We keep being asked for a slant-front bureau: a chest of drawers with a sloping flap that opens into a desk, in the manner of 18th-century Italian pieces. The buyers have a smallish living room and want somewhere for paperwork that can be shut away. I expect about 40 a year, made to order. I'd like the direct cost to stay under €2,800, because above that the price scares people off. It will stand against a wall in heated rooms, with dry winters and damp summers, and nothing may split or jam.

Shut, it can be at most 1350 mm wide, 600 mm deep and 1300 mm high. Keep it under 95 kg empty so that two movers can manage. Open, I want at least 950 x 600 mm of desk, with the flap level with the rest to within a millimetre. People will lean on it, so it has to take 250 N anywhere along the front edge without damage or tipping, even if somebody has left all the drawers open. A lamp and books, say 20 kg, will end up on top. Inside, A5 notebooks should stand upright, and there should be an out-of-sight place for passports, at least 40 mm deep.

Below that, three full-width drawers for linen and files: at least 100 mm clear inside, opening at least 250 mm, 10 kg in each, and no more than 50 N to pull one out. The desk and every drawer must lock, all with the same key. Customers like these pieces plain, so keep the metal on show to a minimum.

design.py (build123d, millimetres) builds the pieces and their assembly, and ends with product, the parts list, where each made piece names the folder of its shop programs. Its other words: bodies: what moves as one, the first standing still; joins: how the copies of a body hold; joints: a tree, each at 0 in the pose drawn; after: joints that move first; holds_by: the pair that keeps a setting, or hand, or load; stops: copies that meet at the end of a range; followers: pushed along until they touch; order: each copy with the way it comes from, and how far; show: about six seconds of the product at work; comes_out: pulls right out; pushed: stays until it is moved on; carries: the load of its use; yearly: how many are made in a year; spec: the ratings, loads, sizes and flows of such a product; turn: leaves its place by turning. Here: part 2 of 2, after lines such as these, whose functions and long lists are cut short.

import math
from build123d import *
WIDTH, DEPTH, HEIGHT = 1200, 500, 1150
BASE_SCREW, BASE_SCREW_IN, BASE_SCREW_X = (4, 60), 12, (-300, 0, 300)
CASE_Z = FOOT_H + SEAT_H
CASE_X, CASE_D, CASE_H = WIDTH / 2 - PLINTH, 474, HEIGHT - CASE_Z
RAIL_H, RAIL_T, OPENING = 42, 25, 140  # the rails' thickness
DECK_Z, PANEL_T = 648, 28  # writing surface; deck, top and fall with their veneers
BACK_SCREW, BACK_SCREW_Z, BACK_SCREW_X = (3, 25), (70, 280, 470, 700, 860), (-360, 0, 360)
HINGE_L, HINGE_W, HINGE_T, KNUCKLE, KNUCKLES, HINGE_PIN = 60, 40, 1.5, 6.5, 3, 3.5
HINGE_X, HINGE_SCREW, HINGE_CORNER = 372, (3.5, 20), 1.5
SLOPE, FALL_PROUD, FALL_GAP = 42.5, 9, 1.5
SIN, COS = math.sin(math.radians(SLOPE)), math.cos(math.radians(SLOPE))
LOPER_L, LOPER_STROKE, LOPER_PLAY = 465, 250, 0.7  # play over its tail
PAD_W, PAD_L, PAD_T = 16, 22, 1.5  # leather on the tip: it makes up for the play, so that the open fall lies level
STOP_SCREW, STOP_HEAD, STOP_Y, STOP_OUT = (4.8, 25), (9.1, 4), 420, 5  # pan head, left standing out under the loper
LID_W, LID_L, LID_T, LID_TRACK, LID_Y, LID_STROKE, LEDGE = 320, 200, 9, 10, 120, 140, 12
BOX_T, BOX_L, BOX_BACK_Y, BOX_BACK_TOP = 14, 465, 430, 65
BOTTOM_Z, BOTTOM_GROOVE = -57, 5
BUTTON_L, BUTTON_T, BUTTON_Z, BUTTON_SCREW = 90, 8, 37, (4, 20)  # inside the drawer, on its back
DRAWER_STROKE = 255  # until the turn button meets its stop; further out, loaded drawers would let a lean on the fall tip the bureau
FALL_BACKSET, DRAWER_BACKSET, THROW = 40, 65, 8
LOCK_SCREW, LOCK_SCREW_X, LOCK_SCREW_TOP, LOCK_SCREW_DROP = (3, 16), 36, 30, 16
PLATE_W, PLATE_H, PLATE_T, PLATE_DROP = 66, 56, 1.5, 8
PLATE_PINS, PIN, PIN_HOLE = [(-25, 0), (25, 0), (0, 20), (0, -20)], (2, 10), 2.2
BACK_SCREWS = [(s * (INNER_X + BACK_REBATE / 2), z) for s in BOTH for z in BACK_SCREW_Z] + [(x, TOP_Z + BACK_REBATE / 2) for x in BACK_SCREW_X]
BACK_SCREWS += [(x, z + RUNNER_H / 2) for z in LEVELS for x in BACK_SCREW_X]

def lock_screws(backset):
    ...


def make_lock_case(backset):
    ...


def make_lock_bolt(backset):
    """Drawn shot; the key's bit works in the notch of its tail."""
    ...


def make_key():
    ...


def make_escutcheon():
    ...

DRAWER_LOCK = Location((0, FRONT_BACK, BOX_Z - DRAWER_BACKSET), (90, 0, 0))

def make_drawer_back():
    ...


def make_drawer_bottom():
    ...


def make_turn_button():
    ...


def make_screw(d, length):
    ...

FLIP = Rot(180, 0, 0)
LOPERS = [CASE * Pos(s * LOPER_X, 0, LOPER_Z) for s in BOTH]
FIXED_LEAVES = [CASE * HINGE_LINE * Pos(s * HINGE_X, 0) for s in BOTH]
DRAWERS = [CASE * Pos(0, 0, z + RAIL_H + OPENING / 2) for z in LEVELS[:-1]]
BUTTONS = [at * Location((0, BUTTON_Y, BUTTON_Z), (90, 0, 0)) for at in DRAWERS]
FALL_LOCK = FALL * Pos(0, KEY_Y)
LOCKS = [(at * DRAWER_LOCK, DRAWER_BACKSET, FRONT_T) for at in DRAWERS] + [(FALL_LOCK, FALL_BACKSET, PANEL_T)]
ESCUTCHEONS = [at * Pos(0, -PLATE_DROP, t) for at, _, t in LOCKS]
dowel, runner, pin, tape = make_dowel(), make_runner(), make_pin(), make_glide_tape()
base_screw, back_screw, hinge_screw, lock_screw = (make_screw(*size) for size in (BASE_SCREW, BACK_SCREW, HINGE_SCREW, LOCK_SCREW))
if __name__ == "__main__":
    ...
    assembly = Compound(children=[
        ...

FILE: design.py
        *[at * Pos(0, BOX_BACK_Y) * make_drawer_back() for at in DRAWERS],  # Drawer back
        *[at * Pos(0, 0, BOTTOM_Z) * make_drawer_bottom() for at in DRAWERS],  # Drawer bottom
        *[at * make_turn_button() for at in BUTTONS],  # Turn button
        *[at * make_screw(*BUTTON_SCREW) for at in BUTTONS],  # Button screw
        *[at * DRAWER_LOCK * make_lock_case(DRAWER_BACKSET) for at in DRAWERS],  # Drawer lock

        *[at * DRAWER_LOCK * Pos(0, -THROW) * make_lock_bolt(DRAWER_BACKSET) for at in DRAWERS],  # Drawer bolt
        FALL_LOCK * make_lock_case(FALL_BACKSET),  # Fall lock-1
        FALL_LOCK * Pos(0, -THROW) * make_lock_bolt(FALL_BACKSET),  # Fall bolt-1
        FALL_LOCK * make_key(),  # Key-1
        *[at * Pos(x, y) * FLIP * lock_screw for at, backset, _ in LOCKS for x, y in lock_screws(backset)],  # Lock screw
        *[at * make_escutcheon() for at in ESCUTCHEONS],  # Escutcheon
        *[at * Pos(x, y, PLATE_T) * pin for at in ESCUTCHEONS for x, y in PLATE_PINS],  # Escutcheon pin
    ])


def copies(name, *numbers):
    return [f"{name}-{n}" for n in numbers]


def row(name, i, each):
    """The i-th set of so many copies."""
    return copies(name, *range((i - 1) * each + 1, i * each + 1))


def glued(one, *others):
    return [[one, other, "glue"] for other in others]


def put(what, way, travel=40):
    return {"put": [what] if isinstance(what, str) else what, "from": list(way), "travel": travel}


def group(name, first, *steps):
    return {"group": name, "steps": [{"put": [first]}, *steps]}


def point(at):
    return list(at.position)


def made(material, finish, *names):
    return {name: {"folder": name.lower().replace(" ", "_"), "material": material, "finish": finish} for name in names}


def bought(what, material, finish, *names):
    return {name: {"bought": what, "material": material, "finish": finish} for name in names}


LEFT, RIGHT, FRONT, REAR, UP, DOWN = (-1, 0, 0), (1, 0, 0), (0, -1, 0), (0, 1, 0), (0, 0, 1), (0, 0, -1)
UPHILL, DOWNHILL, OUTWARD, INWARD = (0, COS, SIN), (0, -COS, -SIN), (0, -SIN, COS), (0, SIN, -COS)
WALNUT, IRON = "#9c5617 walnut", "#5f5648 blackened steel"
SIDES, THREE = ["Left side-1", "Right side-1"], (1, 2, 3)
RAILS = ["Bottom rail-1", "Drawer rail-1", "Drawer rail-2", "Frieze-1"]
MOULDINGS = ["Front moulding-1", "Left moulding-1", "Right moulding-1"]
FEET = [("Left foot-1", MOULDINGS[0]), ("Right foot-1", MOULDINGS[1]), ("Left foot-2", MOULDINGS[2]),
        ("Right foot-2", MOULDINGS[0]), ("Left rear foot-1", MOULDINGS[1]), ("Right rear foot-1", MOULDINGS[2])]
DOWELLED = FEET + [("Left foot-1", "Right foot-1"), ("Left foot-2", "Right foot-2"), MOULDINGS[:2], MOULDINGS[::2]]
FALL_FRAME = ["Fall bottom rail-1", "Fall top rail-1", "Left fall cleat-1", "Right fall cleat-1"]
FALL_VENEERS = ["Bottom crossband-1", "Top crossband-1", "End crossband-1", "End crossband-2", "Fall field-1"]
BOARDS = row("Dust board", 1, 3) + ["Well floor-1"]
FALL_OPEN = 180 - SLOPE - math.degrees((PAD_T - LOPER_PLAY) / (LOPER_STROKE - PAD_L))  # it meets the pads here, and settles level as the lopers take up their play

joins = [[*pair, "glue"] for pair in DOWELLED]
joins += [j for i, pair in enumerate(DOWELLED, 1) for dowel in row("Dowel", i, 2) for j in glued(dowel, *pair)]
joins += glued("Base rail-1", *MOULDINGS[1:]) + glued("Bottom rail-1", MOULDINGS[0]) + glued("Top rail-1", "Top-1")
joins += glued("Deck-1", "Frieze-1", "Deck veneer-1") + glued("Deck veneer-1", "Pigeonhole board-1") + glued("Frieze-1", "Frieze veneer-1")
joins += glued("Top veneer-1", "Top-1", "Top rail-1", *SIDES) + glued("Fall lining-1", "Fall panel-1", *FALL_FRAME)
joins += [[*pair, "glue"] for pair in zip(FALL_VENEERS, FALL_FRAME + ["Fall panel-1"])]
for i, (side, mould, rear_foot) in enumerate(zip(SIDES, MOULDINGS[1:], ("Left rear foot-1", "Right rear foot-1")), 1):
    joins += glued(side, mould, "Deck-1", "Top-1", "Top rail-1", f"Facing-{i}", f"Slope edging-{i}", f"Side veneer-{i}", f"Side lining-{i}", *RAILS, *BOARDS)
    joins += glued(side, *copies("Runner", i, i + 2, i + 4), *copies("Kicker", i, i + 2, i + 4, i + 6))
    joins += glued(f"Glue block-{i}", f"Left foot-{i}", f"Right foot-{i}") + glued(f"Glue block-{i + 2}", rear_foot, f"Rear bracket-{i}")
    joins += glued(f"Dowel-{20 + i}", f"Rear bracket-{i}", "Base rail-1")  # the bracket is dry in its rebate, where it crosses the foot's grain
    joins += glued(f"Loper guide-{i}", "Deck-1", "Well floor-1")
    joins += glued(f"Loper-{i}", f"Knob-{i}", f"Loper pad-{i}") + glued(f"Pigeonhole board-{i}", *row("Pigeonhole upright", 1, 6))
    joins += glued(FALL_FRAME[i - 1], "Fall panel-1", *FALL_FRAME[2:]) + glued(FALL_FRAME[i + 1], "Fall panel-1")
for i, (panel, rail_copy) in enumerate(zip(BOARDS, RAILS), 1):
    joins += glued(panel, rail_copy, f"Rear bearer-{i}", *row("Kicker", i, 2))
joins += [[*pair, "glue"] for pair in zip(row("Glide tape", 1, 6), row("Runner", 1, 6))]  # by its own adhesive
for i in THREE:
    joins += glued(f"Dust board-{i}", *row("Runner", i, 2)) + glued(f"Drawer stop-{i}", BOARDS[i])
    joins += glued(f"Pigeonhole shelf-{i}", *row("Pigeonhole upright", i, 2)) + glued(f"Drawer front-{i}", f"Drawer veneer-{i}")
    for end in f"Drawer front-{i}", f"Drawer back-{i}":
        joins += glued(end, f"Left drawer side-{i}", f"Right drawer side-{i}", f"Drawer bottom-{i}")
joins += [[copy, host, "press"] for i, host in enumerate(row("Drawer front", 1, 3) + ["Fall panel-1"], 1) for copy in row("Escutcheon pin", i, 4)]


def lock_steps(i, lock, inward, outward):
    return [put(lock, inward), put(row("Lock screw", i, 4), inward), put(f"Escutcheon-{i}", outward), put(row("Escutcheon pin", i, 4), outward)]


order = [{"put": ["Left side-1"]}, put("Side veneer-1", LEFT), put("Side lining-1", RIGHT),
         group("right side", "Right side-1", put("Side veneer-2", RIGHT), put("Side lining-2", LEFT))]
for i in THREE:
    order += [group(f"level {i}", f"Dust board-{i}", put(RAILS[i - 1], FRONT), put(row("Runner", i, 2), UP),
                    put(row("Kicker", i, 2) + [f"Rear bearer-{i}"] + copies("Drawer stop", i - 1) * (i > 1), DOWN)), put(f"@level {i}", RIGHT)]

order += [
    group("desk", "Deck-1", put("Deck veneer-1", UP), put("Well lid-1", UP), put(row("Loper guide", 1, 2), DOWN, 60),
          put("Well floor-1", DOWN), put(row("Kicker", 4, 2) + ["Rear bearer-4", "Drawer stop-3"], DOWN)),
    put("@desk", RIGHT),
    group("top", "Top-1", put("Top rail-1", UP)), put("@top", RIGHT), put("@right side", RIGHT),
    group("frieze", "Frieze-1", put("Frieze veneer-1", FRONT)), put("@frieze", FRONT),
    group("pigeonholes", "Pigeonhole board-1", put(row("Pigeonhole upright", 1, 6), UP),
          put(row("Pigeonhole shelf", 1, 3), FRONT, 180), put("Pigeonhole board-2", UP)),
    put("@pigeonholes", REAR, 200),
    put("Back-1", REAR), put(row("Back screw", 1, len(BACK_SCREWS)), REAR),  # it squares the case while the glue is wet
    put(row("Facing", 1, 2), FRONT), put(row("Slope edging", 1, 2), FRONT), put("Top veneer-1", UP),
    *[group(f"foot {i}", f"Left foot-{i}", put(row("Dowel", 6 + i, 2), way), put(f"Right foot-{i}", way)) for i, way in ((1, (-1, 1, 0)), (2, (-1, -1, 0)))],
    group("base", "Front moulding-1", put(row("Dowel", 9, 2), (-1, 1, 0)), put("Left moulding-1", (-1, 1, 0)),
          put(row("Dowel", 10, 2), (1, 1, 0)), put("Right moulding-1", (1, 1, 0)), put("Base rail-1", UP),
          put(row("Dowel", 1, 12) + row("Dowel", 11, 2), DOWN), put("@foot 1", DOWN), put("@foot 2", DOWN), put(["Left rear foot-1", "Right rear foot-1"], DOWN),
          put(row("Rear bracket", 1, 2), DOWN, 200), put(row("Glue block", 1, 4), DOWN, 200)),
    put("@base", DOWN), put(row("Base screw", 1, 5), DOWN, 70),
    *[group(f"loper {i}", f"Loper-{i}", put(f"Knob-{i}", FRONT), put(f"Loper pad-{i}", UP)) for i in (1, 2)],
    put("@loper 1", FRONT, 500), put("@loper 2", FRONT, 500),
    {"put": row("Stop screw", 1, 2), "path": [[0, 0, -OPENING / 2], [0, -CASE_D, 0]]},  # through the top drawer's opening
    put(row("Glide tape", 1, 6), FRONT, 500),
    group("fall", "Fall panel-1", *[put(member, way) for member, way in zip(FALL_FRAME, (DOWNHILL, UPHILL, LEFT, RIGHT))],
          put("Fall lining-1", INWARD), *[put(veneer, OUTWARD) for veneer in FALL_VENEERS],
          *lock_steps(4, ["Fall lock-1", "Fall bolt-1"], INWARD, OUTWARD),
          *[put([f"Fixed leaf-{i}", f"Moving leaf-{i}"], INWARD) for i in (1, 2)],
          {**put(row("Hinge screw", 2, 6), INWARD), "aside": {leaf: [0, 0, -HINGE_L] for leaf in row("Fixed leaf", 1, 2)}}),  # the free leaves are swung clear
    put("@fall", OUTWARD), put(row("Hinge screw", 1, 6), UP),  # driven from above, while the fall lies open on the lopers
    put("Key-1", OUTWARD)]
for i in THREE:  # a drawer slides in with its button turned flat; a hand in the open drawer then turns it upright
    order += [group(f"drawer {i}", f"Drawer front-{i}", put(f"Drawer veneer-{i}", FRONT), *lock_steps(i, [f"Drawer lock-{i}", f"Drawer bolt-{i}"], REAR, FRONT),
                    put(f"Drawer bottom-{i}", REAR), put(f"Drawer back-{i}", REAR), put(f"Left drawer side-{i}", LEFT), put(f"Right drawer side-{i}", RIGHT),
                    put(f"Turn button-{i}", FRONT), put(f"Button screw-{i}", FRONT)),
              put(f"@drawer {i}", FRONT, 480)]

product = {
    "name": "Slant-front bureau",
    "yearly": 40,

    "pieces": {
        **made("walnut", WALNUT, "Front moulding", "Left moulding", "Right moulding", "Left foot", "Right foot", "Left rear foot",
               "Right rear foot", "Rear bracket", "Slope edging", "Facing", "Bottom rail", "Drawer rail", "Frieze", "Top rail", "Loper",
               "Fall top rail", "Fall bottom rail", "Left fall cleat", "Right fall cleat", "Drawer front", "Glue block",
               "Well lid", "Pigeonhole board", "Pigeonhole upright", "Pigeonhole shelf"),
        **made("walnut", WALNUT, "Side veneer", "Side lining", "Top veneer", "Deck veneer", "Frieze veneer", "Drawer veneer",
               "Fall field", "Top crossband", "Bottom crossband", "End crossband", "Fall lining"),
        **made("plywood", "plywood", "Left side", "Right side", "Deck", "Top", "Fall panel", "Dust board", "Well floor", "Back", "Drawer bottom"),
        **made("beech", "beech", "Base rail", "Runner", "Drawer stop", "Loper guide", "Turn button"),
        "Kicker": {"folder": "runner", "material": "beech", "finish": "beech"},  # the lowest pair only carries the bottom board
        **made("pine", "pine", "Left drawer side", "Right drawer side", "Drawer back", "Rear bearer"),
        **made("leather", "brown leather", "Loper pad"),
        **made("steel DC01", IRON, "Escutcheon"),
        **made("free-cutting steel 11SMnPb30", IRON, "Knob"),
        **bought("wood dowel 8 x 30, beech, fluted", "beech", "beech", "Dowel"),
        **bought("self-adhesive PTFE glide tape 25 x 0.5, etched back", "PTFE", "brown plastic", "Glide tape"),
        **bought("steel flap hinge 60 x 40 x 1.5 with a fixed pin", "mild steel", IRON, "Fixed leaf", "Moving leaf"),
        **bought("cut drawer lock for a pipe key, backset 65, keyed alike", "mild steel", IRON, "Drawer lock", "Drawer bolt"),
        **bought("cut bureau lock with its pipe key, backset 40", "mild steel", IRON, "Fall lock", "Fall bolt", "Key"),
        **bought("escutcheon nail 2 x 10, round head 4", "mild steel wire", IRON, "Escutcheon pin"),
        **{name: {"bought": "WOOD %gx%g" % size} for name, size in (("Base screw", BASE_SCREW), ("Back screw", BACK_SCREW),
           ("Hinge screw", HINGE_SCREW), ("Lock screw", LOCK_SCREW), ("Button screw", BUTTON_SCREW))},
        "Stop screw": {"bought": "TAPPING %gx%g" % STOP_SCREW},
    },
    "bodies": {
        "case": [],
        "fall": ["Fall panel-1", *FALL_FRAME, *FALL_VENEERS, "Fall lining-1", *row("Moving leaf", 1, 2), *row("Hinge screw", 2, 6), "Fall lock-1",
                 *row("Lock screw", 4, 4), "Escutcheon-4", *row("Escutcheon pin", 4, 4)],
        "key": ["Key-1"], "fall bolt": ["Fall bolt-1"], "well lid": ["Well lid-1"],
        **{f"loper {i}": [f"Loper-{i}", f"Knob-{i}", f"Loper pad-{i}", f"Stop screw-{i}"] for i in (1, 2)},
        **{f"drawer {i}": [f"{name}-{i}" for name in ("Drawer front", "Left drawer side", "Right drawer side", "Drawer back", "Drawer bottom",
                                                      "Drawer veneer", "Button screw", "Drawer lock", "Escutcheon")]
           + row("Lock screw", i, 4) + row("Escutcheon pin", i, 4) for i in THREE},
        **{f"button {i}": [f"Turn button-{i}"] for i in THREE},
        **{f"drawer bolt {i}": [f"Drawer bolt-{i}"] for i in THREE},
    },
    "joins": joins,
    "joints": [
        # The fall has no stay, and nothing locks it to the lopers: the user draws them first, as it bears no load without them
        {"name": "fall", "type": "hinge", "on": "case", "moves": "fall", "at": point(FIXED_LEAVES[1]), "axis": RIGHT, "range": [0, FALL_OPEN],
         "after": {"loper 1": LOPER_STROKE, "loper 2": LOPER_STROKE}, "holds_by": "hand"},
        # The one key also works the drawers' locks and, part turned, is their pull; here it stays with the fall's lock
        {"name": "key", "type": "turn-slide", "on": "fall", "moves": "key", "at": point(FALL_LOCK), "axis": OUTWARD,
         "range": {"turn": [0, 360], "slide": [0, PANEL_T + PLATE_T]}, "comes_out": True},
        {"name": "fall bolt", "type": "slide", "on": "fall", "moves": "fall bolt", "at": point(FALL_LOCK), "axis": UPHILL, "range": [0, THROW],
         "holds_by": ["Fall lock-1", "Fall bolt-1"]},
        {"name": "well lid", "type": "slide", "on": "case", "moves": "well lid", "at": [0, LID_Y, CASE_Z + DECK_Z], "axis": REAR, "range": [0, LID_STROKE]},
        *[{"name": f"loper {i}", "type": "slide", "on": "case", "moves": f"loper {i}", "at": point(at), "axis": FRONT, "range": [0, LOPER_STROKE]}
          for i, at in enumerate(LOPERS, 1)],
        # With its button turned flat a drawer comes right out; its range ends at the upright button
        *[{"name": f"drawer {i}", "type": "slide", "on": "case", "moves": f"drawer {i}", "at": point(at), "axis": FRONT, "range": [0, DRAWER_STROKE]}
          for i, at in enumerate(DRAWERS, 1)],
        *[{"name": f"button {i}", "type": "hinge", "on": f"drawer {i}", "moves": f"button {i}", "at": point(at), "axis": REAR,
           "holds_by": [f"Turn button-{i}", f"Drawer back-{i}"]} for i, at in enumerate(BUTTONS, 1)],
        *[{"name": f"drawer bolt {i}", "type": "slide", "on": f"drawer {i}", "moves": f"drawer bolt {i}", "at": point(at * DRAWER_LOCK), "axis": UP,
           "range": [0, THROW], "holds_by": [f"Drawer lock-{i}", f"Drawer bolt-{i}"]} for i, at in enumerate(DRAWERS, 1)],
    ],
    "followers": [{"joint": "fall bolt", "between": ["Fall bolt-1", "Key-1"], "pushed": True}],
    "stops": [
        {"joint": "fall", "at": 0, "between": ["Fall top rail-1", "Top rail-1"]},
        {"joint": "fall", "at": FALL_OPEN, "between": ["Fall field-1", "Loper pad-1"]},
        *[{"joint": "well lid", "at": at, "between": ["Well lid-1", "Deck-1"]} for at in (0, LID_STROKE)],
        *[{"joint": f"loper {i}", "at": at, "between": [f"Stop screw-{i}", f"Loper guide-{i}"]} for i in (1, 2) for at in (0, LOPER_STROKE)],
        *[{"joint": f"drawer {i}", "at": 0, "between": [f"Drawer front-{i}", RAILS[i - 1]]} for i in THREE],
        *[{"joint": f"drawer {i}", "at": DRAWER_STROKE, "between": [f"Turn button-{i}", f"Drawer stop-{i}"]} for i in THREE],
    ],
    "order": order,
    "show": [
        {"move": {"key.turn": 180}, "seconds": 0.6},
        {"move": {"key.turn": 20}, "seconds": 0.6},
        {"move": {"loper 1": LOPER_STROKE, "loper 2": LOPER_STROKE}, "seconds": 1},
        {"move": {"fall": FALL_OPEN}, "seconds": 2},
        {"move": {"well lid": LID_STROKE}, "seconds": 0.8},
        {"move": {"drawer 1": DRAWER_STROKE, "drawer 2": DRAWER_STROKE / 2}, "seconds": 1.2},
    ],
    "carries": [{"on": ["Deck-1"], "newtons": 250}, *[{"on": [f"Drawer bottom-{i}"], "newtons": 100} for i in THREE]],
    "spec": {"size": [WIDTH, DEPTH, HEIGHT], "loads": [{"joint": "fall", "newtons": 250}]},
}
